**Kick-off: self-driving electric minibus, 7 m class**

Town bus operators want to run short feeder routes that they can't staff. We will sell them a battery minibus that drives itself, with a safety driver aboard for the first years. Traffic keeps left and passengers board from the left kerb.

Targets
- 25 passengers, 15 of them seated, or 1,400 kg. One wheelchair place of 750 x 1,300 mm.
- Entrance floor at most 400 mm above the road at ride height; clear doorway at least 800 mm wide.
- At most 8.0 m long and 3.4 m high over everything, and 2.5 m wide without mirrors, the legal limit. At most 9 t laden.
- 60 km/h, a laden start on a 12% hill, and 120 km between charges. Traction power 100 kW at 540 V, to suit the operators' chargers.
- Outer front tyre turns within a 9 m radius.
- The safety driver can steer and brake if electric power fails. A stop button cuts the drive and brakes the bus without help from a computer.
- All-round view for the sensors that our software already uses: cameras 56 x 56 x 45 mm, long-range radars 132 x 112 x 35, corner radars 124 x 104 x 35, flat lidars 122 x 54 x 45, spinning lidars 103 across.
- Rain, winter salt, -10 to 40 °C.

We plan 50 a year. Works cost is at most EUR 300,000 each without the automation kit, and tooling at most EUR 250,000 in all.

We have a normal coachbuilder's works: machining, sheet and tube work, welding, joinery, laminating, paint and assembly. Foundries, forges, moulders, extruders, gear cutters, stampers and print bureaus supply us.

**Design reasoning**

## What the route asks

I estimate 6.5 t empty. With 1.4 t aboard that is 7.9 t, or 77.5 kN. Starting on 12% takes 77.5 x 0.119 + 0.8 for rolling = 10.0 kN at the tyres; at the 9 t limit, 11.4 kN. Axles and suspension are sized for 23 kN a corner, the rating of the air springs. Four give 92 kN. A single front tyre of this size carries less, about 17 to 21 kN, so the front axle's load must be weighed.

## A low door between two axles

The tyres are 766 mm across, so the axle centres lie at 383 mm and the tops of the axle tubes at 433, above the floor height we need. That decides the layout.

| Choice | Taken | Rejected |
|---|---|---|
| Floor | Low between the axles (341 mm), decks over them (886 mm) | One high floor: 886 mm at the door. Low throughout: beam axles stand in the way |
| Batteries | One pack under the rear deck, one on it, one on the roof | Under the low floor: a 230 mm pack would hang 90 mm above the road |
| Frame | Welded steel tube | Aluminium extrusions: new dies, to save mass that the 9 t limit doesn't demand |
| Reduction | Two gear stages | One stage: 252 teeth at module 4, 1,008 mm across, larger than the tyre |
| Door | One leaf, 100 mm out, then rearward | Hinged leaf: sweeps almost 1 m of pavement |
| Sensor pods, 11 of 13 | Printed | Eleven moulds at perhaps EUR 25,000 each exceed the tooling budget |

Three risers of about 182 mm lead to the rear deck. Thirteen fixed seats and two tip-up seats make 15. The wheelchair bay lies opposite the door, with 1,310 mm between the cabinet ahead and the next seat.

## Frame

The main rails are 120 x 60 x 8 tube. If two rails carried all passengers over 3.5 m, each would see 6.85 kN x 3.5 / 8 = 3.0 kN m, about 43 MPa. Braced side walls share the rest of the body's load. Skins are 2 mm aluminium, bonded on. The five vents in each rear skirt start 44 mm above the sill, which would shut a lower one.

## Axles that carry 23 kN a corner

Both axles use 100 x 100 x 12 tube. The front is worse: its wheel centre is 890 mm from the middle and its spring 380 mm. 23 kN x 0.51 m = 11.7 kN m; over about 100 cm³ that is 117 MPa. A pothole at 2.5 times gives 293 MPa, below S355's yield. The fatigue of the beam's welds isn't shown and has to be worked out.

The kingpin is loaded hard too. 23 kN x 155 / 144 mm puts 24.8 kN on each bush, 22 mm from the axle eye, and the pin's 12 degree lean adds 2.4 kN on the lower one. A 30 mm pin would see 226 MPa at rest and up to 560 MPa in hard braking or a pothole, so it has 38 mm: 111 MPa at rest and 2.5 x 111 = 278 MPa at worst. It is case hardened and must be proved by test.

Each axle hangs on a lower link and two splayed upper rods. The link's torsion tube resists roll. Air springs hold the entrance height as the load changes and let the bus kneel.

## Drive

The stages are 20:70 and 17:72, 14.8 to 1. The motor's 350 N m becomes 5,190 N m, about 4,980 after losses. Over a 0.383 m radius that is 13.0 kN, against 10.0 needed. At 7,290 rpm the bus does 71 km/h.

The gear case is the middle of the rear axle beam, so it is ductile iron with 22 mm side walls. Half shafts are hexagon bar, 38 across flats, which needs no machining but a saw cut: 2,590 N m / 10.3 cm³ = 251 MPa. S355 would yield in shear at about 205, so the bar must be a quenched and tempered steel, chosen by a fatigue sum.

## Steering and braking without power

The column actuator gives 10 N m; the 20:1 gear makes that 200 N m. Turning both wheels at a standstill needs an estimated 2,500 N m, still to be tested, so hydraulic assistance does the work. The pump is electric, so that help goes with the power. The column stays mechanically connected, but steering then takes much more effort: at a standstill 2,500 N m x 255 / 232 / 20 / 0.209 m, about 660 N at the rim. UN R79 allows 450 N on the move; if a sum for that case gives more, the pump needs a reserve supply.

Service brakes have two air circuits, and the pedal is itself a double air valve. Both stop buttons hold in two relays, whose contacts break each line in series. When either drops, the contactors open and the valve blocks apply the service brakes. With one relay, welded contacts would leave both buttons dead. The contacts are force-guided, and the relays pull in only through a rest contact of each, so a stuck one bars the next start.

## Door, wipers and sensors

Leaf and trolley weigh about 50 kg. Accelerating them at 1 m/s² on a 12% slope takes 50 + 58 = 108 N; the ball screw gives 150 N continuously and 220 N at peak. A 25 mm cylinder at 4 bar pushes the leaf out with 195 N. The door catch's cables come down at the front of the doorway, where they could snag a child's hand. A rounded plywood cover, 60 x 42 mm, shuts them in from the tread to 54 mm above the cab deck and takes 42 mm of the doorway. A wiper needs about 10 N x 0.65 m = 6.5 N m and has 15 rated.

There are 25 cameras, radars and lidars on the nose, bumper corners, roof corners, sides and tail. Each spinning lidar stands on two 3.6 mm pegs in 4.1 mm holes. That leaves 0.25 / 44 rad, 0.3 degrees, so it is calibrated after tightening.

## Making fifty a year

| Pieces | Material | Process and its demand |
|---|---|---|
| Rails, pillars, bearers | S355 tube | Sawn, welded; straight cuts and mitres |
| Bows, handrail hoops | S355, S235 tube | Bent; straights for the clamp |
| Brackets, trays, shelf | S355, S235 plate | Laser-cut, some bent |
| Skins, linings, ducts | Aluminium 5052 | Laser-cut, bent or rolled |
| Door frame, gutters | Aluminium 6063 | Sawn sections |
| Nose, tail, roof caps, two rear side pods | ABS | Vacuum formed; draft and round rims |
| Other sensor pods | PA12 | Laser sintered; 2 mm walls, pockets at any angle |
| Hubs, gear case | Ductile iron | Sand cast, machined; draft and stock |
| Gears, kingpins | 16MnCr5 | Turned, hardened, ground; gears hobbed |
| Spindles | 42CrMo4 | Turned, welded with preheat |
| Floors, catch cover | Plywood | Routed |

Motor, differential, packs, brakes, air springs, steering gear, seats, lamps and glass are bought.

## Cables and hoses

The roof units' 540 V cables rise at the left rear corner and run forward in the left air duct. Two 95 mm² cores take 24 V to the front: 225 A x 22 m x 0.0175 / 95 = 0.9 V lost. Hoses and leads to the front brakes have one loop for the springs and another on the kingpin's line.

## Assembly and service

Weld and paint the frame, then fit floors, steering gear and door. Seats enter through the open windows and two packs from behind. Roof units follow, then complete axles from below, then caps, skins, glass and wheels. The coolant filler is reached through the rear hatch. A fire crew needs the deck pack's service plug at once, even while a charging cable holds the hatch shut, so the hatch has a marked flap with a quarter-turn lock in front of that plug, over an opening of 220 x 180 mm.

## Check against the brief

| Target | Verdict |
|---|---|
| 25 people, 15 seats, 1,400 kg | 15 seats met while the wheelchair place is free, 13 with a wheelchair aboard; ten standing at 0.125 m² need 1.25 m², and the aisle has 0.64 x 2.6 = 1.7; floor load to be tested |
| Wheelchair place | Met: 750 x 1,310 mm |
| Entrance 400 mm | Met: 343 with the tread |
| Doorway 800 mm | Met: about 850, between the open leaf and the cover over the door catch's cables |
| 8.0 x 2.5 x 3.4 m | Met: 7.25 long with mirrors, 2.30 wide without, 3.07 high (3.14 at full spring rise) |
| 9 t laden | 7.9 by estimate; to be weighed |
| 60 km/h; 12% start | Met by calculation: 71 km/h; 13.0 against 10.0 kN |
| 100 kW, 540 V | Met: motor rating; three 180 V packs |
| 120 km | To be tested: 105 kWh allows 0.88 kWh/km, heating and cooling included, less whatever the packs must hold in reserve |
| 9 m turning radius | About 8 by estimate; to be tested |
| Control without power, independent stop | Provided; steering effort to be worked out, then it and the stopping distance to be tested |
| All-round view | To be tested |
| Weather | To be tested |
| 50 a year; cost and tooling | Not costed; sawn frame, formed caps and printed pods are meant to serve them, but parts, labour and moulds must be priced |

Weak spots: the kingpins, at 278 MPa in a pothole, are still to be proved by test. The brake calipers are allowed only 9.5 and 15.5 kg, while brakes of this class may weigh 25 to 33: a real brake must be chosen, and its size and mass drawn in. The roof pack raises the centre of gravity; the laden bus's tipping angle must be worked out, and its speed in bends set to suit. Spur gears may whine; if the first axle does, helical ones must replace them. The rear hatch is screwed, so it opens slowly; bonded wheel boxes are slow to replace. Ahead of their cover, the door catch's cables still lie open on the cab deck, and need a cover there too. The mirror arms lack braces: where these can reach steel, clear of the glass and the roof pods, has to be worked out. Horn, screen washer and column stalks still need places: the washer's tank needs a filler within reach, and the stalks, with the horn's push, a seat under the steering wheel.

The model that follows has neither the braces nor these parts. They, the tipping angle and the other changes and sums still owed above hold up its release.

design.py (build123d, millimetres) builds the pieces and their assembly, and ends with product, the parts list, where each made piece names the folder of its shop programs. Part 1 of 8:

FILE: design.py
"""Self-driving electric 7 m class. +x is the door side, +y rearward, the origin is on the road under the front axle."""
import math
from collections import defaultdict
from functools import cache

from build123d import *


# ---- Body ----
HALF_WIDTH = 1040
CAGE_OUT, CAGE_IN, CAGE_MID = 1036, 996, 1016
NOSE_Y, NOSE_R, NOSE_CORNER = -775, 3000, 200
TAIL_Y, TAIL_R, TAIL_CORNER = 6215, 8000, 160
RAKE = 6.5
SKIRT_Z, BUMPER_Z, KNEE_Z, WAIST_Z, SCREEN_Z = 243, 305, 905, 1175, 1400
HEAD_Z, GUTTER_Z, DOME_Z, ROOF_Z, COVE_R = 2410, 2540, 2625, 2815, 190
SKIN, GLASS, CAP, POD_WALL, SEAM = 2, 5, 4, 2, 4
BOND = 0.15  # the gap under a trimmed rim
BUMPER_SEAM, PANEL_SEAM, SCREEN_HALF = 658, 738, 990
ROOF_FRONT, ROOF_REAR, ROOF_JOINT, SKIRT_JOINT, BAND_JOINT = -90, 5925, 3095, 4215, 1690
FAIRING_Y, FAIRING_LENGTH, FAIRING_HALF, FAIRING_LEAN, TOP_Z = 1840, 2780, 842, 16, 3060
HATCH_HALF, HATCH_Z, REAR_GLASS_Z = 798, 700, 1693
LAMP_X, LAMP_UP, LAMP_PITCH, LAMP_FLOOR, LAMP_D = 856, 271, 129, 183, 92
LAMP_STAND, LAMP_DIP, LAMP_PIVOT, LAMP_ADJUSTERS = 14, 0.6, (0, 30), [(-26, -15), (26, -15)]  # the lamps stand off their raked floor and point below the level
STRAKES, STRAKE_END, STRAKE_SLOPE, STRAKE_R, STRAKE_H = [(34, 392), (46, 372), (56, 355)], 76, 28, 16, 3.5  # each begins that many degrees round the corner and that far up the nose
PLATE_W, PLATE_H, PLATE_Z, PLATE_Y = 440, 220, 482, -765
SCOOP_FROM, SCOOP_TO = (441, -742), (1000, -566)
DISPLAY_Z, DISPLAY_W, DISPLAY_H, DISPLAY_BACK = 1590, 970, 175, 100  # up the raked nose
FRONT_ARCH = [(-405, 285), (-405, 620), (-130, 815), (445, 845), (450, SKIRT_Z)]
REAR_ARCH = [(4315, SKIRT_Z), (4335, 620), (4600, 820), (5190, 835), (5195, SKIRT_Z)]
VENT_Y, VENT_LENGTH, VENT_Z, VENT_PITCH, VENTS = 5605, 330, 458, 83, 5
TOW_EYE, DOOR_BUTTON, SIDE_DISPLAY, DRIP_Z, SILL_STRIP = (-275, 422), (553, 989), (2760, 2125), 2450, 32
OUTER_HANDLE, HANDLE_HOLE, DOOR_LAMP = (465, 1080), 57, (1125, 2310)
ESCAPE_Y, ESCAPE_W, ESCAPE_L = 5380, 500, 600  # the roof hatch

# ---- Cage ----
BIG, FLAT, POST, BOW, SMALL, AXLE_TUBE = (120, 60, 8), (80, 40, 6), (60, 40, 5), (40, 40, 5), (40, 40, 3), (100, 100, 12)  # width, height, wall
TUBE_CORNER, PANEL = 1.5, 3  # walls; mm
RAIL_X, LOW_Z, DECK_Z, BOARD = 380, 320, 865, 21
FLOOR, DECK = LOW_Z + BOARD, DECK_Z + BOARD
FRONT_BEAM_Y, STEP_FRONT, STEP_REAR = -426, 630, 4130
PILLAR_B, PILLAR_C, PILLAR_D, PILLAR_PITCH = 630, 1690, 3095, 940
PILLAR_E, PILLAR_F, PILLAR_G = (PILLAR_D + k * PILLAR_PITCH for k in (1, 2, 3))
ARCH_POST_Y, CANT_Z, BOW_LEG = 5280, 2390, 60
LOW_STATIONS = (1160, PILLAR_C, 2390, PILLAR_D, 3610)
BOW_STATIONS = (ROOF_FRONT, PILLAR_B, 990, PILLAR_C, 2390, 3090, PILLAR_E, PILLAR_F, ROOF_REAR)
SCREEN_BOW_UP, BROW_BOW_UP = 508, 1722
TRAY_Y, TRAY_Z, SHELF_Y, SHELF_Z = 5615, 406, 5695, 1208
TRAY_T, CARRIER_PLATE = 6, 5
HANDRAIL, MIRROR_TUBE, TRIM = (32, 3), (22, 3), 20
SEAT_X, LOW_ROWS, HIGH_ROWS, FOOT_ROWS = (-760, -305, 760), (2200, 2880, 3530), (4480, 5190), (-150, 30)
ANCHOR_ROWS, BENCH_X, BENCH_HALF = (1400, 2590), -930, 40  # the wheelchair bay, 750 x 1300, lies opposite the door beside a tip-up bench
AIRCON_Y, ROOF_PACK_Y, CHILLER_Y, DECK_PACK_Y = 1340, 2040, 2740, 5825

# ---- Running gear ----
WHEELBASE, TYRE_R = 4760, 383
FRONT_HUB_X, REAR_HUB_X, WHEEL_OFFSET, WHEEL_DISC = 1005, 760, 115, 10
STUD_CIRCLE, CAP_CIRCLE, DISC_CIRCLE = 222.25, 145, 150
SPINDLE_END, CARRIER_FACE, CARRIER_T = -223, -198, 25  # from the hub's wheel face
INNER_CUP, OUTER_CUP, HUB_BACK, HUB_NOSE = -109.75, -25, -150, 24
CALIPER_HOLES, CHAMBER_AT, SPRING_CHAMBER_AT, REAR_CALIPER_TURN = [(x, 116) for x in (-40, 0, 40)], 184, 205, 78
KINGPIN_X, KINGPIN_D, BUSH_D, KINGPIN_LEAN, CASTER = 735, 38, 44, 12, 3  # 74 of scrub radius and 20 of trail
JAW_GAP, KNUCKLE_HALF, ARM_T, BALL_RISE = 110, 90, 25, 82
ARM_HOLES, TIE_BALL, DRAG_BALL = [(20, -45), (20, 45), (-22, 45), (-22, -45)], (-45, 240), (-10, -232)
SECTOR_AT, DROP_BALL, STEERING_RATIO, COLUMN_TURN = (-200, -475), (-120, 255), 20, 700  # the drop arm is set off so that both locks are equal
COLUMN_FOOT, COLUMN_LEAN, COLUMN_LENGTH, SHAFT_AF = (-560, -545, 690), 20, 965, 19
SOCKET_AF = SHAFT_AF + 0.2  # room for the plated bar as it is drawn; two set screws and the wheel's bolt clamp the column in its sockets
ROD_LENGTH, PIN_RISE, ROD_SPREAD, UPPER_ROD_X, TRAVEL = 545, 55, 105, 212, 70  # the upper rods pass inside the bellows at full bump
TORSION_TUBE, TORSION_AT, LINK_T, LINK_BUSH = (80, 12), (445, -30), 25, 50
LINK_NECK, LINK_BELLY = (48, (0, -15)), (84, (230, -37))  # depth and place: the arm dips under the tie rod at full droop
EYE_WIDTH, CLEVIS_PLAY = 70, 1  # the play takes up the scatter of the two bends; the bolt then draws the cheeks onto the bush's sleeve
CLEVIS_GAP, CLEVIS_T, CLEVIS_LONG, PIN_D, PIN_LENGTH = EYE_WIDTH + CLEVIS_PLAY, 10, 80, 17, 110  # reamed for the shank of a fit bolt
DAMPER_FOOT, DAMPER_HEAD = (105, 392), (250, 690)
CASE_X, CASE_HALF, CASE_ROOM, FLANGE_T, FLANGE_CIRCLE = 20, 100, 58, 25, 216
STAGE_1, STAGE_2 = (2.5, 20, 70), (4, 17, 72)  # module, teeth, teeth
LAY_AT = STAGE_2[0] * (STAGE_2[1] + STAGE_2[2]) / 2
MOTOR_AT = LAY_AT + STAGE_1[0] * (STAGE_1[1] + STAGE_1[2]) / 2
FIRST_RATIO, FINAL_RATIO = STAGE_1[2] / STAGE_1[1], STAGE_2[2] / STAGE_2[1]
BACKLASH, HALF_SHAFT_AF, SHAFT_WAY, RING_CIRCLE = 0.2, 38, 46, 180
CUP_SEAT, LAY_CUP_SEAT, LAY_JOURNAL, MOTOR_SHAFT = 124.92, 71.94, 35.04, 26.03  # press fits
MOTOR_HOLES, OIL_HOLE = [(MOTOR_AT + 70, 0), (MOTOR_AT, 70), (MOTOR_AT, -70)], (70, 128)

# ---- Door and wipers ----
LEAF_FRONT, LEAF_REAR, LEAF_BOTTOM, LEAF_TOP = 668, 1652, 340, 2215
DOOR_OUT, DOOR_BACK, DRIVE_Z = 100, 900, 2285
TROLLEY_Y, HANGER_Y, DOOR_RAIL_X, SCREW_X, SCREW_Y, SCREW_LEAD = 780, 720, 880, 790, (640, 1960), 20
DOOR_RAIL_Y, DOOR_RAIL_LENGTH, CROSS_RAIL_X, CROSS_RAIL_LENGTH, CARRIAGE_PITCH, DRIVE_PLATE_T = 1330, 1220, 870, 220, 200, 10
SWING_TAIL, LOCK_TRAVEL, LOCK_FEET = (30, 85), 14, [(-38, 0), (38, 0)]
SWING_AT, SWING_REACH, SWING_Z, SWING_T, SWING_TUBE = (880, PILLAR_C), (99, -196), (410, 2124), 12, (32, 4)
CATCH_AT, CATCH_WAY, KEEPER_Z, KEEPER_T, KEEPER_SLOT = (950, 725), (880, 690), 348, 10, (23, 15)  # at the leaf's lower leading corner
PLUG_BORE, PLUG_ROD = 25, 12  # 4 bar close the leaf with 150 N
WIPER_UP, WIPER_TURN, WIPER_OUT, WIPER_SWEEP, WIPER_LEAD, BLADE = 420, 5, 420, 90, 20, 660
RIGHT_WIPER, LEFT_WIPER = [(0, 0), (280, 200), (620, 200)], [(0, 0), (-330, 110), (-680, 110)]

# ---- Sensors: width, height, depth ----
CAMERA, RADAR, SIDE_RADAR, FLASH_LIDAR = (56, 56, 45), (132, 112, 35), (124, 104, 35), (122, 54, 45)
ANTENNA_AT, ANTENNA_D, ANTENNA_H = (300, -300), 90, 25  # it sees the sky through the front dome
SENSOR_LEAD, LAMP_LEAD, SIDE_RADAR_HOLES = (0, 18), (0, -28), [(-52, 0), (52, 0)]  # on their backs

SIDES = (1, -1)
UP, DOWN, FORE, AFT, LEFT, RIGHT = (0, 0, 1), (0, 0, -1), (0, -1, 0), (0, 1, 0), (1, 0, 0), (-1, 0, 0)
TAN = math.tan(math.radians(RAKE))
NOSE = Pos(0, NOSE_Y, KNEE_Z) * Rot(-RAKE, 0, 0)
TAIL = Pos(0, TAIL_Y, 0) * Rot(0, 0, 180)


# ======== Places and common features ========
def facing(origin, z_dir, x_dir=None):
    """A place whose z points along z_dir; its x is level unless given."""
    level = Vector(0, 0, 1).cross(Vector(z_dir))
    return Location(Plane(origin, x_dir or (level if level.length > 1e-6 else (1, 0, 0)), z_dir))


def across(x, y, z):
    return facing((x, y, z), (1, 0, 0), (0, 1, 0))


def lengthwise(x, y, z):
    return facing((x, y, z), (0, 1, 0), (0, 0, 1))


def under(x, y, z):
    return Pos(x, y, z) * Rot(180, 0, 0)


def ring_of(circle, count, start=0):
    return [(circle / 2 * math.cos(a), circle / 2 * math.sin(a)) for a in (math.radians(start + 360 * k / count) for k in range(count))]


def corners(x, y):
    return [(i * x, j * y) for i in SIDES for j in SIDES]


def spots(places, points, z=0):
    """Where the points of a foot fall in plan, for each place."""
    return [tuple(round(v, 2) for v in (place * Pos(*p, z)).position)[:2] for place in places for p in points]


def span(x0, x1, y0, y1, z0, z1):
    return Solid.make_box(abs(x1 - x0), abs(y1 - y0), abs(z1 - z0), Plane((min(x0, x1), min(y0, y1), min(z0, z1))))


def rod(d, start, end):
    way = Vector(end) - Vector(start)
    return Solid.make_cylinder(d / 2, way.length, Plane(start, z_dir=way))


def bores(d, points, z0, z1):
    return [rod(d, (*p, z0), (*p, z1)) for p in points]


def shaped(adds, cuts=()):
    """One solid from features that are added, then features that are cut."""
    with BuildPart() as part:
        add(list(adds))
        for feature in cuts:
            add(feature, mode=Mode.SUBTRACT)
    return part.part


def mirrored(piece):
    return shaped([mirror(piece, Plane.YZ)])


def rounded_path(points, radii):
    """Edges through the points, with a radius at each inner corner."""
    points = [Vector(p) for p in points]
    radii = radii if isinstance(radii, list) else [radii] * (len(points) - 2)
    edges, last = [], points[0]
    for before, corner, after, r in zip(points, points[1:], points[2:], radii):
        u, v = (before - corner).normalized(), (after - corner).normalized()
        half = math.radians(u.get_angle(v)) / 2
        a, b = corner + u * (r / math.tan(half)), corner + v * (r / math.tan(half))
        edges.append(Edge.make_line(last, a))
        if r:
            edges.append(Edge.make_three_point_arc(a, corner + (u + v).normalized() * (r / math.sin(half) - r), b))
        last = b
    return edges + [Edge.make_line(last, points[-1])]


def outline(points, radii=0):
    """A closed flat face; the first and the last corner are sharp."""
    face = Face(Wire(rounded_path(points, radii) + [Edge.make_line(points[-1], points[0])]))
    return face if face.normal_at().Z > 0 else -face


def oblong(x0, x1, y0, y1, r=0):
    with BuildSketch() as sketch:
        with Locations(((x0 + x1) / 2, (y0 + y1) / 2)):
            RectangleRounded(x1 - x0, y1 - y0, r) if r else Rectangle(x1 - x0, y1 - y0)
    return sketch.sketch.face()


def disc(d, at=(0, 0)):
    return Face(Wire.make_circle(d / 2, Plane((*at, 0))))


def prism(face, z0, z1):
    return Solid.extrude(Pos(0, 0, z0) * face, (0, 0, z1 - z0))


def plate(face, thickness, holes=(), windows=()):
    """A flat piece on z = 0. holes: (diameter, points); windows: faces that are cut out."""
    with BuildPart() as part:
        with BuildSketch():
            add(face)
            for window in windows:
                add(window, mode=Mode.SUBTRACT)
            for d, points in holes:
                with Locations(*points):
                    Circle(d / 2, mode=Mode.SUBTRACT)
        extrude(amount=thickness)
    return part.part


def lever(*eyes):
    """The outline that wraps round eyes, each (diameter, centre), taken in turn anticlockwise."""
    def tangent(a, b):
        way = Vector(b[1]) - Vector(a[1])
        out = way.normalized().rotate(Axis.Z, -math.degrees(math.acos((a[0] - b[0]) / 2 / way.length)))
        return Vector(a[1]) + out * a[0] / 2, Vector(b[1]) + out * b[0] / 2
    flanks = [tangent(a, b) for a, b in zip(eyes, eyes[1:] + eyes[:1])]
    ends = [Edge.make_tangent_arc(a[1], a[1] - a[0], b[0]) for a, b in zip(flanks, flanks[1:] + flanks[:1])]
    return Face(Wire([Edge.make_line(*f) for f in flanks] + ends))


def tube_section(w, h, wall):
    r = TUBE_CORNER * wall
    return oblong(-w / 2, w / 2, -h / 2, h / 2, r).cut(oblong(wall - w / 2, w / 2 - wall, wall - h / 2, h / 2 - wall, r - wall)).face()


def on_edge(tube):
    return tube[1], tube[0], tube[2]


def sawn(section, length, start=0, end=0, cuts=()):
    """A length of stock along z; start and end are mitres across x, in degrees."""
    with BuildPart() as part:
        add(prism(tube_section(*section) if isinstance(section, tuple) else section, -100, length + 100))
        split(bisect_by=Plane((0, 0, 0), z_dir=(-math.tan(math.radians(start)), 0, 1)), keep=Keep.TOP)
        split(bisect_by=Plane((0, 0, length), z_dir=(-math.tan(math.radians(end)), 0, 1)), keep=Keep.BOTTOM)
        for cut in cuts:
            add(cut, mode=Mode.SUBTRACT)
    return part.part


def hexagon(af):
    return outline(ring_of(af / math.cos(math.pi / 6), 6))


def pipe_section(d, wall):
    return disc(d).cut(disc(d - 2 * wall)).face()


def bent(section, edges, side=(0, 0, 1), cuts=()):
    """Stock swept along a path."""
    path = Wire(edges)
    with BuildPart() as part:
        sweep(Plane(edges[0] @ 0, side, edges[0] % 0) * section, path)
        for cut in cuts:
            add(cut, mode=Mode.SUBTRACT)
    return part.part


def folded(points, thickness, radius, width, cuts=()):
    """Sheet bent along a middle line in the xy plane, from z = 0 to width; radius is inside."""
    edges = rounded_path(points, radius + thickness / 2)
    return bent(oblong(0, width, -thickness / 2, thickness / 2), edges, cuts=cuts)


def turned(outer, inner=(), cuts=(), blends=None):
    """A round piece about z from its outer and inner profiles, each (diameter, z) with z rising. blends: {corner: radius}."""
    points = [*outer, *reversed(inner or [(0, outer[0][1]), (0, outer[-1][1])])]
    with BuildPart() as part:
        with BuildSketch(Plane.XZ):
            add(outline([(d / 2, z) for d, z in points], [(blends or {}).get(p, 0) for p in points[1:-1]]))
        revolve(axis=Axis.Z)
        for cut in cuts:
            add(cut, mode=Mode.SUBTRACT)
    return part.part


def rounded_box(x0, x1, y0, y1, z0, z1, r):
    box = span(x0, x1, y0, y1, z0, z1)
    return box.fillet(r, box.edges())


def tapped(d, points, z0, z1, pitch=None):
    pitch = pitch or {3: 0.5, 4: 0.7, 5: 0.8, 6: 1, 8: 1.25, 10: 1.5, 12: 1.75, 14: 2, 16: 2, 20: 2.5}[d]
    return [{"male": False, "d": d, "pitch": pitch, "from": [*p, z0], "to": [*p, z1]} for p in points]


def blind(d, points, z, depth, way=-1):
    """Tapped holes from the face at z: thread at its major diameter, and the tap drill beyond it."""
    core = d - tapped(d, [(0, 0)], 0, 1)[0]["pitch"]
    return bores(d, points, z, z + way * depth) + bores(core, points, z, z + way * (depth + 0.6 * d))


# ======== The plan of nose and tail ========
def plan_edges(big, corner, inset, back, flare=0):
    """The curve across an end of the body, inset from its skin, from the right side to the left; its middle is at y = inset."""
    turn = math.asin((HALF_WIDTH - corner) / (big - corner))
    centre = Vector(HALF_WIDTH - corner, big - (big - corner) * math.cos(turn))
    on_corner = lambda a: centre + Vector(math.sin(a), -math.cos(a)) * (corner - inset)
    last = math.radians(90 - flare)
    a, b, c = on_corner(turn), on_corner((turn + last) / 2), on_corner(last)
    d = c + Vector(math.cos(last), math.sin(last)) * back
    flip = lambda p: Vector(-p.X, p.Y)
    return [Edge.make_line(flip(d), flip(c)), Edge.make_three_point_arc(flip(c), flip(b), flip(a)), Edge.make_three_point_arc(flip(a), (0, inset), a),
            Edge.make_three_point_arc(a, b, c), Edge.make_line(c, d)]


def plan(big, corner, inset, flare=0, back=600):
    edges = plan_edges(big, corner, inset, back, flare)
    return Face(Wire(edges + [Edge.make_line(edges[-1] @ 1, edges[0] @ 0)]))


NOSE_DEEP = NOSE_R - math.sqrt((NOSE_R - NOSE_CORNER) ** 2 - (HALF_WIDTH - NOSE_CORNER) ** 2)
TAIL_DEEP = TAIL_R - math.sqrt((TAIL_R - TAIL_CORNER) ** 2 - (HALF_WIDTH - TAIL_CORNER) ** 2)
SIDE_FRONT, SIDE_REAR = NOSE_Y + NOSE_DEEP, TAIL_Y - TAIL_DEEP


def raked(z, behind=0):
    """The y at which the side meets the raked nose, or a line that far behind it."""
    return NOSE_Y + (NOSE_DEEP + behind) / math.cos(math.radians(RAKE)) + (z - KNEE_Z) * TAN


# ======== Cage: sawn and bent steel tube ========
RAIL_END_FRONT, RAIL_END_REAR, NOSE_POST_Y = -702, 6155, -722
SILL_FRONT, LOW_BOW_Z, A_PILLAR_LENGTH = 490, 322, 1710
CANT_FRONT = raked(CANT_Z + 40, BOW_LEG + 60)
MIRROR_FOOT = (-85, CANT_Z + 50)
MIRROR_HOLES = [(MIRROR_FOOT[0] + 32 * s, MIRROR_FOOT[1]) for s in SIDES]
LEG_END = SIDE_FRONT + BOW_LEG
CAB_RAILS = {"upper": (1470, 11), "lower": (985, 12)}  # height at the A pillar, slope
BRACE_LOW, BRACE_HIGH = 370, 1095
STANCHIONS = [(RAIL_X, 1790), (RAIL_X, 3300), (-RAIL_X, 3300)]
FOOT_HOLES, RAIL_FOOT_T = [(0, -40), (0, 40)], 8
STANCHION_TAPS = [y for _, y in spots([Pos(*p) for p in STANCHIONS[:2]], FOOT_HOLES)]
HATCH_SCREWS = [Pos(0, TAIL_R) * Rot(0, 0, 3.4 * (k - 1.5)) * Pos(0, -TAIL_R) for k in range(4)]
STRINGER_Z, STRINGER_Y = ROOF_Z - CAP - 60, (45, 5945)
TAIL_BOW_Z, TAIL_TAPS = (LOW_Z + 20, HATCH_Z, REAR_GLASS_Z, DOME_Z - 20), (-9, 9)
PAN_PITCH, PAN_SCREWS = (CAGE_IN + RAIL_X + 30) / 2, (-200, 200)


def make_main_rail():
    """Tapped from above for the stanchions' feet."""
    start = STEP_FRONT + 30
    return sawn(BIG, STEP_REAR - 30 - start, cuts=[rod(8, (45, 0, y - start), (65, 0, y - start)) for y in STANCHION_TAPS])


def make_step_beam():
    return sawn(on_edge(BIG), 2 * CAGE_IN)


def make_sill():
    return sawn(FLAT, STEP_REAR + 130 - SILL_FRONT)


def cross_member(length):
    """Tapped from below for the belly pans."""
    return sawn(on_edge(FLAT), length, cuts=[rod(6, (0, -45, length / 2 + x), (0, -30, length / 2 + x)) for x in PAN_SCREWS])


def make_outrigger():
    return cross_member(CAGE_IN - RAIL_X - 30)


def make_cross_tie():
    return cross_member(2 * RAIL_X - 60)


def make_riser():
    return sawn(BIG, DECK_Z - 120 - LOW_Z)


def make_front_rail():
    return sawn(BIG, STEP_FRONT + 30 - RAIL_END_FRONT)


def make_rear_rail():
    return sawn(BIG, RAIL_END_REAR - STEP_REAR + 30)


def make_nose_post():
    return sawn(SMALL, DECK_Z - LOW_BOW_Z - 20)


def make_front_beam():
    """With its two outriggers it carries the front rails ahead of the springs, and the steering gear."""
    return sawn(on_edge(BIG), 2 * RAIL_X - 60)


def make_front_outrigger():
    return sawn(on_edge(BIG), CAGE_IN - RAIL_X - 30)


def make_cab_post():
    return sawn(BOW, DECK_Z - LOW_BOW_Z - 20)


def make_tail_beam():
    """It closes the rear rails and stands behind the deck pack."""
    return sawn(on_edge(FLAT), 2 * RAIL_X + 60)


def make_shelf_bearer():
    return sawn(BOW, 2 * CAGE_IN)


def bearer(length, d, stations):
    """Under a floor board, drilled for the bolts of what stands on it."""
    return sawn(BOW, length, cuts=[rod(d, (0, -25, z), (0, 25, z)) for z in stations])


def make_outer_seat_bearer():
    return bearer(CAGE_IN - RAIL_X - 30, 11, [SEAT_X[2] + s * FOOT_HALF - RAIL_X - 30 for s in SIDES])


def make_inner_seat_bearer():
    return bearer(2 * RAIL_X - 60, 11, [RAIL_X - 30 + k * SEAT_X[1] + s * FOOT_HALF for k in SIDES for s in SIDES])


def make_anchor_bearer():
    """Under a wheelchair anchor and a leg of the tip-up bench."""
    return bearer(CAGE_IN - RAIL_X - 30, 11, [s * half - x - RAIL_X - 30 for x, half in ((SEAT_X[0], FOOT_HALF), (BENCH_X, BENCH_HALF)) for s in SIDES])


def make_pack_bracket():
    reach = PACK_FEET[0][0] - RAIL_X - 30
    return bearer(reach + 30, 13.5, [reach])


def make_cab_bearer():
    """Under the steering column and the driver's seat."""
    start, holes = FRONT_BEAM_Y + 30, ACTUATOR_FEET + spots([DRIVER_SEAT], DRIVER_FEET)
    return sawn(on_edge(FLAT), STEP_FRONT - 20 - start, cuts=[rod(11, (-25, x - COLUMN_FOOT[0], y - start), (25, x - COLUMN_FOOT[0], y - start)) for x, y in holes])


def make_pillar():
    return sawn(on_edge(POST), CANT_Z - LOW_Z)


def make_short_pillar():
    return sawn(on_edge(POST), CANT_Z - KNEE_Z)


def make_a_pillar():
    return sawn(POST, A_PILLAR_LENGTH, start=RAKE)


def make_arch_post():
    return sawn(on_edge(POST), WAIST_Z - 30 - LOW_Z)


def make_front_arch_rail():
    return sawn(POST, PILLAR_B - 30 - LEG_END)


def make_rear_arch_rail():
    return sawn(POST, ARCH_POST_Y - PILLAR_E - 60)


def make_rear_sill():
    return sawn(FLAT, PILLAR_G - ARCH_POST_Y - 60)


def make_tray_beam():
    return sawn(on_edge(FLAT), 2 * CAGE_IN)


def make_door_bay_rail():
    return sawn(POST, PILLAR_C - PILLAR_B - 60)


def make_long_waist_rail():
    return sawn(POST, PILLAR_D - PILLAR_C - 60)


def make_waist_rail():
    return sawn(POST, PILLAR_PITCH - 60)


def slanted(y0, z0, y1, slope):
    """Length and place of a tube in the side wall that rises at slope from (y0, z0) to y1."""
    a = math.radians(slope)
    return (y1 - y0) / math.cos(a), [facing((s * CAGE_MID, y0, z0), (0, math.cos(a), math.sin(a)), (0, -math.sin(a), math.cos(a))) for s in SIDES]


def cab_rail(which):
    z, slope = CAB_RAILS[which]
    return slanted(raked(z, BOW_LEG + 60), z, PILLAR_B - 30, slope)


def make_upper_cab_rail():
    return sawn(POST, cab_rail("upper")[0], CAB_RAILS["upper"][1] + RAKE, CAB_RAILS["upper"][1])


def make_lower_cab_rail():
    return sawn(SMALL, cab_rail("lower")[0], CAB_RAILS["lower"][1] + RAKE, CAB_RAILS["lower"][1])


LONG_BRACE, SHORT_BRACE = slanted(PILLAR_C + 30, BRACE_LOW, PILLAR_D - 30, 28), slanted(PILLAR_D + 30, BRACE_HIGH, PILLAR_E - 30, -39)


def make_long_brace():
    return sawn(SMALL, LONG_BRACE[0], 28, 28)


def make_short_brace():
    return sawn(SMALL, SHORT_BRACE[0], -39, -39)


def make_front_cant_rail():
    mirror_taps = [rod(6, (z - CANT_Z - 40, -25, y - CANT_FRONT), (z - CANT_Z - 40, 25, y - CANT_FRONT)) for y, z in MIRROR_HOLES]
    return sawn(FLAT, PILLAR_C - CANT_FRONT, start=RAKE, cuts=mirror_taps)


def make_rear_cant_rail():
    return sawn(FLAT, PILLAR_G + 30 - PILLAR_C)


def make_roof_stringer():
    taps = [rod(8, (-25, 0, y - STRINGER_Y[0]), (-10, 0, y - STRINGER_Y[0])) for y in STANCHION_TAPS]
    return sawn(BOW, STRINGER_Y[1] - STRINGER_Y[0], cuts=taps)


def roof_bow_path():
    top = ROOF_Z - CAP - 20 - CANT_Z - 80
    return rounded_path([(-CAGE_MID, 0), (-CAGE_MID, top), (CAGE_MID, top), (CAGE_MID, 0)], COVE_R - CAP - 20)


def make_roof_bow():
    return bent(tube_section(*BOW), roof_bow_path())


BOW_INSET, BOW_CLAMP = CAP + 20, 60


def rolled_radius(big, corner):
    """Of a bow's middle line, so that a straight for the bender's clamp fits in before each corner."""
    centre, r = plan_edges(big, corner, 0, 1)[3].arc_center - (0, BOW_INSET), corner - BOW_INSET
    return (centre.length ** 2 - r ** 2 - BOW_CLAMP ** 2) / (2 * (centre.Y - r))


def bow_path(big, corner, leg):
    inset, clamp = BOW_INSET, BOW_CLAMP
    first, *_, bend, last = plan_edges(big, corner, inset, leg)
    centre, r, rolled = bend.arc_center, corner - inset, rolled_radius(big, corner)
    turn = math.atan2(centre.X, rolled + inset - centre.Y) - math.atan2(clamp, rolled - r)
    middle = lambda s, k: Vector(s * rolled * math.sin(k * turn), inset + rolled - rolled * math.cos(k * turn))
    bent_at = lambda s, k: Vector(s * (centre.X + r * math.sin(a := turn + k * (math.pi / 2 - turn))), centre.Y - r * math.cos(a))
    arc = lambda on, s, *ks: Edge.make_three_point_arc(*[on(s, k) for k in ks])
    return [first, arc(bent_at, -1, 1, 0.5, 0), Edge.make_line(bent_at(-1, 0), middle(-1, 1)), *[arc(middle, 1, k / 4 - 1, k / 4 - 0.875, k / 4 - 0.75) for k in range(8)],
            Edge.make_line(middle(1, 1), bent_at(1, 0)), arc(bent_at, 1, 0, 0.5, 1), last]


def nose_bow_path():
    return bow_path(NOSE_R, NOSE_CORNER, BOW_LEG)


def make_nose_bow():
    return bent(tube_section(*SMALL), nose_bow_path())


def tail_bow_path():
    return bow_path(TAIL_R, TAIL_CORNER, SIDE_REAR - PILLAR_G - 30)


def make_tail_bow():
    taps = [at * rod(5, (0, 0, z), (0, 12, z)) for at in HATCH_SCREWS for z in TAIL_TAPS]
    return bent(tube_section(*BOW), tail_bow_path(), cuts=taps)


# ---- Plates welded into the cage ----
PACK_FEET, BOX_FEET, SMALL_FEET = corners(480, 200), corners(110, 110), [(0, -80), (0, 80)]
TRAY_UNITS = {"radiator": Pos(925, TRAY_Y, TRAY_Z), "compressor": Pos(-770, TRAY_Y, TRAY_Z),
              "battery 1": Pos(700, TRAY_Y - 110, TRAY_Z) * Rot(0, 0, 90), "battery 2": Pos(700, TRAY_Y + 110, TRAY_Z) * Rot(0, 0, 90)}
SHELF_UNITS = {"inverter": Pos(-560, SHELF_Y, SHELF_Z), "distribution": Pos(40, SHELF_Y, SHELF_Z), "converter": Pos(620, SHELF_Y, SHELF_Z)}
MASTER_SWITCH, HEADER_TANK, SHORT_FEET = Pos(905, 5790, SHELF_Z), Pos(-880, 5720, SHELF_Z), [(0, -25), (0, 25)]
ROOF_UNITS, GLAND_X, GLAND_Y = [Pos(0, y) for y in (AIRCON_Y, ROOF_PACK_Y, CHILLER_Y)], 610, (150, 215, 280)
GLANDS = [(GLAND_X, y + GLAND_Y[k]) for y, used in ((AIRCON_Y, (1,)), (ROOF_PACK_Y, (0, 1, 2)), (CHILLER_Y, (0, 1, 2))) for k in used]
RETURN_WAYS, RETURN_TUBE, SUPPLY_WAYS = corners(200, 140), (219, 3), [(s * 462, y) for s in SIDES for y in (-110, 0, 110)]
RETURN_D, SUPPLY_D, GASKET_T, GASKET_FREE = 200, 90, 10, 14
LOW_VOLTAGE_WAY, SHELF_T, SHELF_HOLE = (940, SHELF_Y), 3, 60
GEAR_PLATE_T = 20
GEAR_PLATE_Z = DECK_Z - BIG[0] - GEAR_PLATE_T
SECTOR_FEET, ANGLE_BOX_FEET = [(-55, 100), (55, 100), (-55, -44), (55, -44)], [(-38, -30), (38, -30)]
DOOR_RAIL_HOLES = [(DOOR_RAIL_X, DOOR_RAIL_Y + 180 * (k - 3)) for k in range(7)]
MOTOR_FEET = [(-32, 0), (32, 0)]

CHEEK = (CLEVIS_GAP + CLEVIS_T) / 2
CLEVIS = [(-CHEEK, PIN_RISE + 30), (-CHEEK, CLEVIS_T / 2), (CHEEK, CLEVIS_T / 2), (CHEEK, PIN_RISE + 30)], CLEVIS_T, 1.5 * CLEVIS_T, CLEVIS_LONG
SPRING_SEAT_T, SPRING_SCREWS, SPRING_PORT = 10, [(-69, 0), (69, 0)], (-48, 36)  # the air port stands beside the rail


def make_battery_tray():
    small = spots([p for k, p in TRAY_UNITS.items() if k != "compressor"], SMALL_FEET) + spots([TRAY_UNITS["compressor"]], BOX_FEET)
    return plate(oblong(-990, 990, TRAY_Y - 300, TRAY_Y + 265, 10), TRAY_T, [(13.5, spots([Pos(0, TRAY_Y)], PACK_FEET)), (9, small)])


def make_equipment_shelf():
    bolts = spots(SHELF_UNITS.values(), BOX_FEET) + spots([MASTER_SWITCH], SHORT_FEET) + spots([HEADER_TANK], SMALL_FEET)
    return plate(oblong(-1020, 1020, SHELF_Y - 175, SHELF_Y + 175, 10), SHELF_T, [(9, bolts), (SHELF_HOLE, [LOW_VOLTAGE_WAY])])


def make_roof_carrier():
    return plate(oblong(-700, 700, -330, 330), CARRIER_PLATE, [(13.5, PACK_FEET), (25, [(GLAND_X, y) for y in GLAND_Y]), (RETURN_D, RETURN_WAYS), (SUPPLY_D, SUPPLY_WAYS)])


def make_return_trunk():
    return sawn(pipe_section(*RETURN_TUBE), ROOF_Z - CAP - CARRIER_PLATE - CEILING_Z - SKIN - 1)


def make_steering_plate():
    feet = spots([Pos(*SECTOR_AT)], SECTOR_FEET) + spots([Pos(*COLUMN_FOOT)], ANGLE_BOX_FEET)
    face = outline([(-120, -610), (-120, -350), (-300, -350), (-330, -402), (-620, -402), (-620, -610)], 12)
    return plate(face, GEAR_PLATE_T, [(13.5, feet), (44, [(COLUMN_FOOT[0], COLUMN_FOOT[1] + 16)])])


def make_door_drive_plate():
    """Between the pillars its edge lies on the door's head rail, and is welded along it."""
    with BuildSketch() as face:
        add([oblong(690, CAGE_IN, 590, SCREW_Y[1] + 50, 6), oblong(DOOR_RAIL_X, CAGE_MID, DOOR_FRONT + 10, DOOR_REAR - 10, 6)])
    return plate(face.sketch.face(), DRIVE_PLATE_T, [(5, DOOR_RAIL_HOLES), (6.6, spots([Pos(SCREW_X, y) for y in SCREW_Y], MOTOR_FEET))])


def make_wiper_bracket():
    return plate(outline([(-55, SCREEN_BOW_UP - 20 - WIPER_UP), (-55, -35), (55, -35), (55, SCREEN_BOW_UP - 20 - WIPER_UP)], 12), 6, [(6.6, MOTOR_FEET), (16, [(0, 0)])])


def make_clevis():
    return folded(*CLEVIS, [rod(PIN_D, (-60, PIN_RISE, CLEVIS_LONG / 2), (60, PIN_RISE, CLEVIS_LONG / 2))])


def make_spring_seat():
    return plate(disc(170), SPRING_SEAT_T, [(30, [(0, 0)]), (11, SPRING_SCREWS), (26, [SPRING_PORT])])


# ======== Floors and cabin ========
LOW_SEATS = [Pos(x, y, FLOOR) for y, row in zip(LOW_ROWS, (SEAT_X[2:], SEAT_X, SEAT_X[::2])) for x in row]
ANCHORS, BENCH = [Pos(x, y, FLOOR) for y in ANCHOR_ROWS for x in SEAT_X[:2]], Pos(BENCH_X, sum(ANCHOR_ROWS) / 2, FLOOR)
HIGH_SEATS = [Pos(x, HIGH_ROWS[0], DECK) for x in SEAT_X] + [Pos(x, HIGH_ROWS[1], DECK) for x in sorted((*SEAT_X, -SEAT_X[1]))]
FOOT_HALF = 15
SEAT_FEET, DRIVER_FEET = [(s * FOOT_HALF, y) for s in SIDES for y in FOOT_ROWS], corners(FOOT_HALF, 110)
ANCHOR_FEET, BENCH_FEET = [(s * FOOT_HALF, 0) for s in SIDES], corners(BENCH_HALF, (ANCHOR_ROWS[1] - ANCHOR_ROWS[0]) / 2)
PEDAL_FEET, COMPUTER_FEET, RAMP_FEET = SHORT_FEET, [(0, -130), (0, 130)], [(0, -140), (0, 140)]
DRIVER_SEAT, CABINET, RACK = Pos(COLUMN_FOOT[0], 250, DECK), Pos(280, -130, DECK), Pos(-660, 1010, FLOOR) * Rot(0, 0, 90)
COMPUTERS, BUFFERS = [CABINET * Pos(170 * s, 0) for s in SIDES], [RACK * Pos(190 * s, 0) for s in SIDES]
FARE_BOX, DEMISTER, RAMP = Pos(450, 810, FLOOR), Pos(780, -370, DECK) * Rot(0, 0, 90), Pos(-330, 985, FLOOR)
DOOR_LOCK, DOOR_CATCH = Pos(*SWING_AT, FLOOR) * Pos(*SWING_TAIL), under(*CATCH_AT, LOW_Z) * Rot(0, 0, 90)
DOOR_REGULATOR, BATTERY_VENT, CABINET_SCREWS = under(250, 450, DECK_Z), (-843, 900), corners(318, 200)
ACTUATOR_FEET, STEERING_PUMP = spots([Pos(COLUMN_FOOT[0], -335)], corners(FOOT_HALF, 35)), under(SECTOR_AT[0], -200, DECK_Z)
PEDALS, TANKS = [Pos(x, -345, DECK) for x in (-860, -720)], [Pos(s * 780, 5720, DECK) for s in SIDES]  # accelerator, brake; rear and front circuit
VALVE_BLOCKS, NOSE_MODULE = [under(-200, 400, DECK_Z), under(-60, 4420, DECK_Z) * Rot(0, 0, 90)], under(100, 300, DECK_Z)
PARKING_VALVE, PROTECTION_VALVE, FOOT_WAY = under(200, 4420, DECK_Z) * Rot(0, 0, 90), Pos(-592, 5720, DECK), (-720, -478)
HOOP_FEET, HOOP_BOLTS, HOOP_FOOT_T = [(470, 1772), (800, 1772)], [(0, -45), (0, 45)], 12
SCREEN_Y, SCREEN_LEG, SCREEN_H, LEDGE_T = 3930, 194, 1370, 8  # a screen stands 320 before each seat of the first raised row and 850 above the deck
SCREENS, SCREEN_FEET, LEDGE_BOLTS = [Pos(x, SCREEN_Y) for x in SEAT_X], [(s * SCREEN_LEG, 0) for s in SIDES], [(s * 160, 255) for s in SIDES]
FLOOR_HALF, FLOOR_JOINTS = CAGE_IN - 2, (STEP_FRONT + 30 + PANEL, PILLAR_C + 160, 3040, STEP_REAR - 30 - PANEL)
NOSE_JOINT, DECK_JOINTS, SHELF_JOINT = -527, (STEP_REAR - 30, ARCH_POST_Y, 6130), 6075
DASH_POST, DASH_TOP, DASH_KNEE = 25, 560, 150
DASH_POSTS = [(s * RAIL_X, NOSE_JOINT - 1 - DASH_POST / 2) for s in SIDES]
NOSE_WAY, CABINET_WAY, PILLAR_WAY, BAY_WAY, DUCT_WAY = (100, -560), (200, 200), (950, 565), (690, 6012), (900, 5970)  # for cables; the last three on both sides


def left_and_right(x, *rest):
    return [(s * x, *rest) for s in SIDES]


def floor_board(face, z):
    """A plywood board with those of the floor's holes that fall in it."""
    if z == FLOOR:
        holes = [(9, spots([*BUFFERS, RACK, FARE_BOX], SMALL_FEET) + spots([Pos(*p) for p in HOOP_FEET + spots(SCREENS, SCREEN_FEET)], HOOP_BOLTS) + spots([RAMP], RAMP_FEET)
                  + spots([DOOR_LOCK, DOOR_CATCH], LOCK_FEET) + spots([Pos(*p) for p in STANCHIONS], FOOT_HOLES)),
                 (11, spots(LOW_SEATS, SEAT_FEET) + spots(ANCHORS, ANCHOR_FEET) + spots([BENCH], BENCH_FEET)), (3.5, spots([RACK], CABINET_SCREWS)), (16, [CATCH_AT, CATCH_WAY, BATTERY_VENT])]
    else:
        holes = [(9, spots([*TANKS, *VALVE_BLOCKS, PARKING_VALVE, PROTECTION_VALVE, NOSE_MODULE, STEERING_PUMP, DEMISTER], SMALL_FEET)
                  + spots(COMPUTERS, COMPUTER_FEET) + spots([*PEDALS, DOOR_REGULATOR], SHORT_FEET) + spots(SCREENS, LEDGE_BOLTS)), (3.5, spots([CABINET], CABINET_SCREWS)),
                 (11, spots(HIGH_SEATS, SEAT_FEET) + spots([DRIVER_SEAT], DRIVER_FEET) + ACTUATOR_FEET), (13.5, spots([Pos(0, DECK_PACK_Y)], PACK_FEET)),
                 (40, [FOOT_WAY]), (56, [(COLUMN_FOOT[0], -477), CABINET_WAY, LOW_VOLTAGE_WAY]), (68, left_and_right(*PILLAR_WAY)), (150, left_and_right(*BAY_WAY))]
    box = face.bounding_box()
    inside = [(d, [p for p in points if box.min.Y < p[1] < box.max.Y]) for d, points in holes]
    return plate(face, BOARD, [h for h in inside if h[1]])


def make_entrance_floor():
    return floor_board(oblong(-FLOOR_HALF, FLOOR_HALF, *FLOOR_JOINTS[0:2]), FLOOR)


def make_middle_floor():
    return floor_board(oblong(-FLOOR_HALF, FLOOR_HALF, *FLOOR_JOINTS[1:3]), FLOOR)


def make_rear_floor():
    return floor_board(oblong(-FLOOR_HALF, FLOOR_HALF, *FLOOR_JOINTS[2:4]), FLOOR)


def make_cab_deck():
    y0, y1 = NOSE_JOINT, STEP_FRONT + 30
    return floor_board(outline([(-FLOOR_HALF, y1), (-FLOOR_HALF, y0 + 70), (50 - FLOOR_HALF, y0), (FLOOR_HALF - 50, y0), (FLOOR_HALF, y0 + 70), (FLOOR_HALF, y1)]), DECK)


def make_nose_deck():
    face = Pos(0, NOSE_Y) * plan(rolled_radius(NOSE_R, NOSE_CORNER) + BOW_INSET, NOSE_CORNER, CAP + 44) & oblong(-FLOOR_HALF, FLOOR_HALF, NOSE_Y, NOSE_JOINT - 1)
    return plate(face.face(), BOARD, [(46, [NOSE_WAY])], [oblong(x - 20, x + 20, y - 18, y + 40, 8) for x, y in DASH_POSTS])


def make_rear_shelf():
    return plate((TAIL * plan(TAIL_R, TAIL_CORNER, CAP + 3) & oblong(-HALF_WIDTH, HALF_WIDTH, SHELF_JOINT, TAIL_Y)).face(), 12)


def make_rear_deck():
    return floor_board(oblong(-FLOOR_HALF, FLOOR_HALF, *DECK_JOINTS[0:2]), DECK)


def make_bay_deck():
    y0, y1 = DECK_JOINTS[1:3]
    return floor_board(outline([(-FLOOR_HALF, y0), (-FLOOR_HALF, y1 - 120), (160 - FLOOR_HALF, y1), (FLOOR_HALF - 160, y1), (FLOOR_HALF, y1 - 120), (FLOOR_HALF, y0)]), DECK)


FILLER_Y = ARCH_POST_Y + 31, PILLAR_G - 31


def make_deck_filler():
    """It shuts the slot between bay deck and skirt, from the arch post to the last pillar."""
    return sawn(oblong(-(CAGE_OUT - FLOOR_HALF) / 2, (CAGE_OUT - FLOOR_HALF) / 2, -BOARD / 2, BOARD / 2), FILLER_Y[1] - FILLER_Y[0])


def make_step_panel():
    return plate(oblong(-FLOOR_HALF, FLOOR_HALF, LOW_Z, DECK_Z), PANEL)


def make_belly_pan():
    return plate(oblong(-290, 290, STEP_FRONT + 32, STEP_REAR - 32, 10), PANEL, [(6.6, [(x, y) for x in PAN_SCREWS for y in LOW_STATIONS]), (16, [(BATTERY_VENT[0] + PAN_PITCH, BATTERY_VENT[1])])])


def make_side_lining():
    return plate(oblong(PILLAR_C + 30, FLOOR_JOINTS[3] - 2, FLOOR + 2, WAIST_Z + 30), SKIN)


CEILING_Z, CEILING_HALF, CEILING_Y, CEILING_LAMPS = STRINGER_Z - 20 - SKIN, 520, (60, 3000, 5900), [(0, 1500), (0, 4100)]
ROOF_MODULE = Pos(0, 300, CEILING_Z + SKIN)
TAIL_MODULE, CHARGE_INLET = under(0, 5800, DECK + 839), under(500, 5960, DECK + 839)
INLET_D, INLET_DROP, INLET_REACH = 70, 93, 244


def escape_opening(grow=1, y=ESCAPE_Y):
    return oblong(-ESCAPE_W / 2 - grow, ESCAPE_W / 2 + grow, y - ESCAPE_L / 2 - grow, y + ESCAPE_L / 2 + grow, 50 + grow)


def ceiling(y0, y1):
    holes = [(9, spots([Pos(*p) for p in STANCHIONS], FOOT_HOLES)), (9, spots([ROOF_MODULE], SMALL_FEET)), (10, CEILING_LAMPS),
             (26, spots([ROOF_UNITS[0] * Pos(*p) for p in RETURN_WAYS], [(0, 0), *ring_of(60, 6), *ring_of(120, 12), *ring_of(180, 18)]))]
    inside = [(d, [p for p in points if y0 < p[1] < y1]) for d, points in holes]
    return plate(oblong(-CEILING_HALF, CEILING_HALF, y0 + 1, y1 - 1), SKIN, [h for h in inside if h[1]], [escape_opening()] * (y0 < ESCAPE_Y < y1))


def make_front_ceiling():
    return ceiling(*CEILING_Y[:2])


def make_rear_ceiling():
    return ceiling(*CEILING_Y[1:])


# Folded sheet: middle line, thickness, inside radius, width
WHEEL_BOX_X, STAIR_W, DASH_W, BAY_WALL_W, CABINET_W = (620, 985), 600, 1560, 1960, 520
BAY_WALL_Y, BAY_WALL_H, CLOSER_LAP, DUCT_Y = 5495, 840, 18, (PILLAR_B + 20 + SKIN, CEILING_Y[2] - 1)
DUCT_LENGTH = (DUCT_Y[1] - DUCT_Y[0] - 1) / 2
WHEEL_BOX, REAR_WHEEL_BOX = (([(-480, 300), (-480, knee), (-top, DECK_Z - PANEL / 2), (top, DECK_Z - PANEL / 2), (480, knee), (480, 300)], PANEL, 4, WHEEL_BOX_X[1] - WHEEL_BOX_X[0])
                             for knee, top in ((630, 270), (580, 180)))

STAIR = [(470, 1.5), (440, 1.5), (440, 182), (220, 182), (220, 364), (1.5, 364), (1.5, 404)], PANEL, 4, STAIR_W
CAB_STAIR = [(310, 1.5), (280, 1.5), (280, 272), (1.5, 272), (1.5, 312)], PANEL, 4, 500
DASHBOARD = [(-500, 1), (NOSE_JOINT, 1), (NOSE_JOINT, 220), (-420, 350), (-420, DASH_TOP), (-590, DASH_TOP)], SKIN, 4, DASH_W
BAY_WALL = [(BAY_WALL_Y - 30, 1), (BAY_WALL_Y, 1), (BAY_WALL_Y, BAY_WALL_H), (SHELF_JOINT + 15, BAY_WALL_H)], SKIN, 4, BAY_WALL_W
CABINET_SHELL = [(-330, 1), (-300, 1), (-300, 420), (300, 420), (300, 1), (330, 1)], SKIN, 4, CABINET_W
AIR_DUCT = [(490, CEILING_Z - 1), (CEILING_HALF, CEILING_Z - 1), (CEILING_HALF, 2580), (640, 2460), (CAGE_IN - 1, 2460), (CAGE_IN - 1, 2400)], SKIN, 4, DUCT_LENGTH
COVER_Z, DUCT_Z = (DECK + 841, DOME_Z), 2560
CABLE_COVER = [(CAGE_IN - 1, 5940), (CAGE_IN - 1, CEILING_Y[2] + 2), (820, CEILING_Y[2] + 2), (820, 6060), (975, 6060)], SKIN, 4, COVER_Z[1] - COVER_Z[0]
STOP_BUTTONS, CLUSTER, CLUSTER_SCREWS = [(-330, -480), (600, -480)], (COLUMN_FOOT[0], -490), [(-120, 0), (120, 0)]
DASH_WAYS, STOP_WAY = [(x, 50) for x in (-745, -420, 720)], (280, 385)  # across, and above the deck
PARKING_SWITCH, NOZZLES, DEMIST_WAY = (-230, -480), [(x, -564) for x in (-560, -200, 200, 560)], (700, 130)
BOARD_SIZE, BOARD_HOLES, BOARD_TERMINALS, BOARD_EDGE_Y = (100, 70), corners(44, 29), (-30, -10, 10, 30), 26


def make_wheel_box():
    return folded(*WHEEL_BOX)


def make_rear_wheel_box():
    return folded(*REAR_WHEEL_BOX)


def cable_cover(way_at):
    """It shuts in the cables that rise from the bay to an air duct."""
    return folded(*CABLE_COVER, [rod(110, (DUCT_WAY[0], CEILING_Y[2] - 5, way_at), (DUCT_WAY[0], CEILING_Y[2] + 10, way_at))])


def make_left_cable_cover():
    return cable_cover(DUCT_Z - COVER_Z[0])


def make_right_cable_cover():
    return cable_cover(COVER_Z[1] - DUCT_Z)


def make_stair():
    return folded(*STAIR)


def make_cab_stair():
    """One step for the driver, so short that a wheelchair passes between it and the guard hoop."""
    return folded(*CAB_STAIR)


def make_dashboard():
    holes = [(22.5, [*STOP_BUTTONS, PARKING_SWITCH, CLUSTER]), (40, NOZZLES), (6.6, spots([Pos(*CLUSTER)], CLUSTER_SCREWS) + DASH_POSTS)]
    knee = [rod(6.6, (-540, DASH_KNEE, x + DASH_W / 2), (-520, DASH_KNEE, x + DASH_W / 2)) for x, _ in DASH_POSTS]
    on_top = [rod(d, (y, 550, x + DASH_W / 2), (y, 570, x + DASH_W / 2)) for d, points in holes for x, y in points]
    ways = [rod(d, (-540, z, x + DASH_W / 2), (-410, z, x + DASH_W / 2)) for d, points in ((25, [*DASH_WAYS, STOP_WAY]), (64, [DEMIST_WAY])) for x, z in points]
    return folded(*DASHBOARD, on_top + knee + ways)


def make_dash_post():
    top, half = BOARD + DASH_TOP - SKIN / 2, DASH_POST / 2
    return sawn(oblong(-half, half, -half, half), top, cuts=blind(6, [(0, 0)], top, 14) + [rod(6, (0, -DASH_POST, BOARD + DASH_KNEE), (0, DASH_POST, BOARD + DASH_KNEE))])


def make_bay_wall():
    holes = [(110, left_and_right(*DUCT_WAY)), (9, spots([TAIL_MODULE, CHARGE_INLET], SMALL_FEET))]
    return folded(*BAY_WALL, [rod(d, (y, 830, BAY_WALL_W / 2 + x), (y, 850, BAY_WALL_W / 2 + x)) for d, points in holes for x, y in points])


def make_side_closer():
    """It laps the end of the bay wall and shuts the slot to the skin, round the waist rail."""
    edge, top = BAY_WALL_W / 2, DECK + BAY_WALL_H - 3
    rail = [(CAGE_OUT, WAIST_Z - 30), (CAGE_IN, WAIST_Z - 30), (CAGE_IN, WAIST_Z + 30), (CAGE_OUT, WAIST_Z + 30)]
    return plate(outline([(edge, DECK), (CAGE_OUT, DECK), *rail, (CAGE_OUT, top), (edge - CLOSER_LAP, top), (edge - CLOSER_LAP, DECK + 6), (edge, DECK + 6)]), SKIN)


def make_top_closer():
    """The same under the bay wall's top, round the last pillar and on to the rear shelf."""
    edge, y0 = BAY_WALL_W / 2, BAY_WALL_Y - 3
    face = outline([(edge, y0), (CAGE_OUT, y0), (CAGE_OUT, PILLAR_G - 30), (CAGE_IN, PILLAR_G - 30), (CAGE_IN, PILLAR_G + 30), (CAGE_OUT, PILLAR_G + 30),
                    (CAGE_OUT, SHELF_JOINT), (edge - CLOSER_LAP, SHELF_JOINT), (edge - CLOSER_LAP, y0 + 10), (edge, y0 + 10)])
    return plate((face & TAIL * plan(TAIL_R, TAIL_CORNER, CAP + 1)).face(), SKIN)


def make_cabinet():
    vents = [rod(24, (-310, 90 + 60 * j, 110 + 60 * k), (310, 90 + 60 * j, 110 + 60 * k)) for j in range(5) for k in range(6)]
    posts = [rod(3.4, (x, 410, CABINET_W / 2 + y), (x, 430, CABINET_W / 2 + y)) for x, y in BOARD_HOLES]
    screws = [rod(5.5, (x, -5, CABINET_W / 2 + y), (x, 5, CABINET_W / 2 + y)) for x, y in CABINET_SCREWS]
    return folded(*CABINET_SHELL, vents + posts + screws)


def cabinet_end(*ways):
    """Welded into the cabinet over the buffer batteries, which unscrews and lifts off whole."""
    (half, top), radius = (v - SKIN / 2 for v in CABINET_SHELL[0][3]), CABINET_SHELL[2]
    return plate(outline([(-half, 0), (-half, top), (half, top), (half, 0)], radius), SKIN, windows=ways)


def make_cabinet_end():
    return cabinet_end()


def make_cabinet_back():
    """It faces the wall; the cables pass under its arch."""
    return cabinet_end(oblong(-35, 55, -50, 150, 40))


def make_air_duct():
    return folded(*AIR_DUCT, [rod(70, (760, 2450, z), (760, 2470, z)) for z in (DUCT_LENGTH / 2 + 320 * (k - 3.5) for k in range(8))])


FRONT_DUCT_WAY, LAMP_LEAD_WAY = (13 - PILLAR_WAY[0], DUCT_Z), (30, CEILING_Z + 22)


def duct_end(holes):
    """It shuts both air ducts and the ceiling void across the whole roof, and is notched for the stringers."""
    foot, sill, top = CEILING_Z + SKIN, AIR_DUCT[0][3][1] - 1, ROOF_Z - CAP - 1
    notch = [(RAIL_X - 21, foot), (RAIL_X - 21, STRINGER_Z + 21), (RAIL_X + 21, STRINGER_Z + 21), (RAIL_X + 21, foot)]
    half = [*notch, (CEILING_HALF, foot), AIR_DUCT[0][2], (AIR_DUCT[0][3][0], sill), (CAGE_IN - 1, sill), (CAGE_IN - 1, CANT_Z + 81), (CAGE_OUT - 1, CANT_Z + 81), (CAGE_OUT - 1, top)]
    radii = [0] * (len(half) - 2) + [COVE_R - CAP - 1]
    return plate(outline(half + [(-x, z) for x, z in reversed(half)], radii + radii[::-1]), SKIN, holes)


def make_front_duct_end():
    return duct_end([(110, [FRONT_DUCT_WAY]), (20, [LAMP_LEAD_WAY])])


def make_rear_duct_end():
    return duct_end([(120, left_and_right(DUCT_WAY[0], DUCT_Z))])


def make_stop_board():
    return plate(oblong(-BOARD_SIZE[0] / 2, BOARD_SIZE[0] / 2, -BOARD_SIZE[1] / 2, BOARD_SIZE[1] / 2), 1.6, [(3.2, BOARD_HOLES)])


def make_stanchion():
    return sawn(pipe_section(*HANDRAIL), CEILING_Z - FLOOR - 2 * RAIL_FOOT_T)


def guard_hoop_path():
    width = HOOP_FEET[1][0] - HOOP_FEET[0][0]
    return rounded_path([(0, 0), (0, 800), (width, 800), (width, 0)], 96)


def make_hoop_foot():
    return plate(oblong(-25, 25, -60, 60, 12), HOOP_FOOT_T, [(8, HOOP_BOLTS)])


def make_guard_hoop():
    return bent(pipe_section(*HANDRAIL), guard_hoop_path())


GUARD_RAIL_ENDS = (505, 930), (765, 790)  # across and high
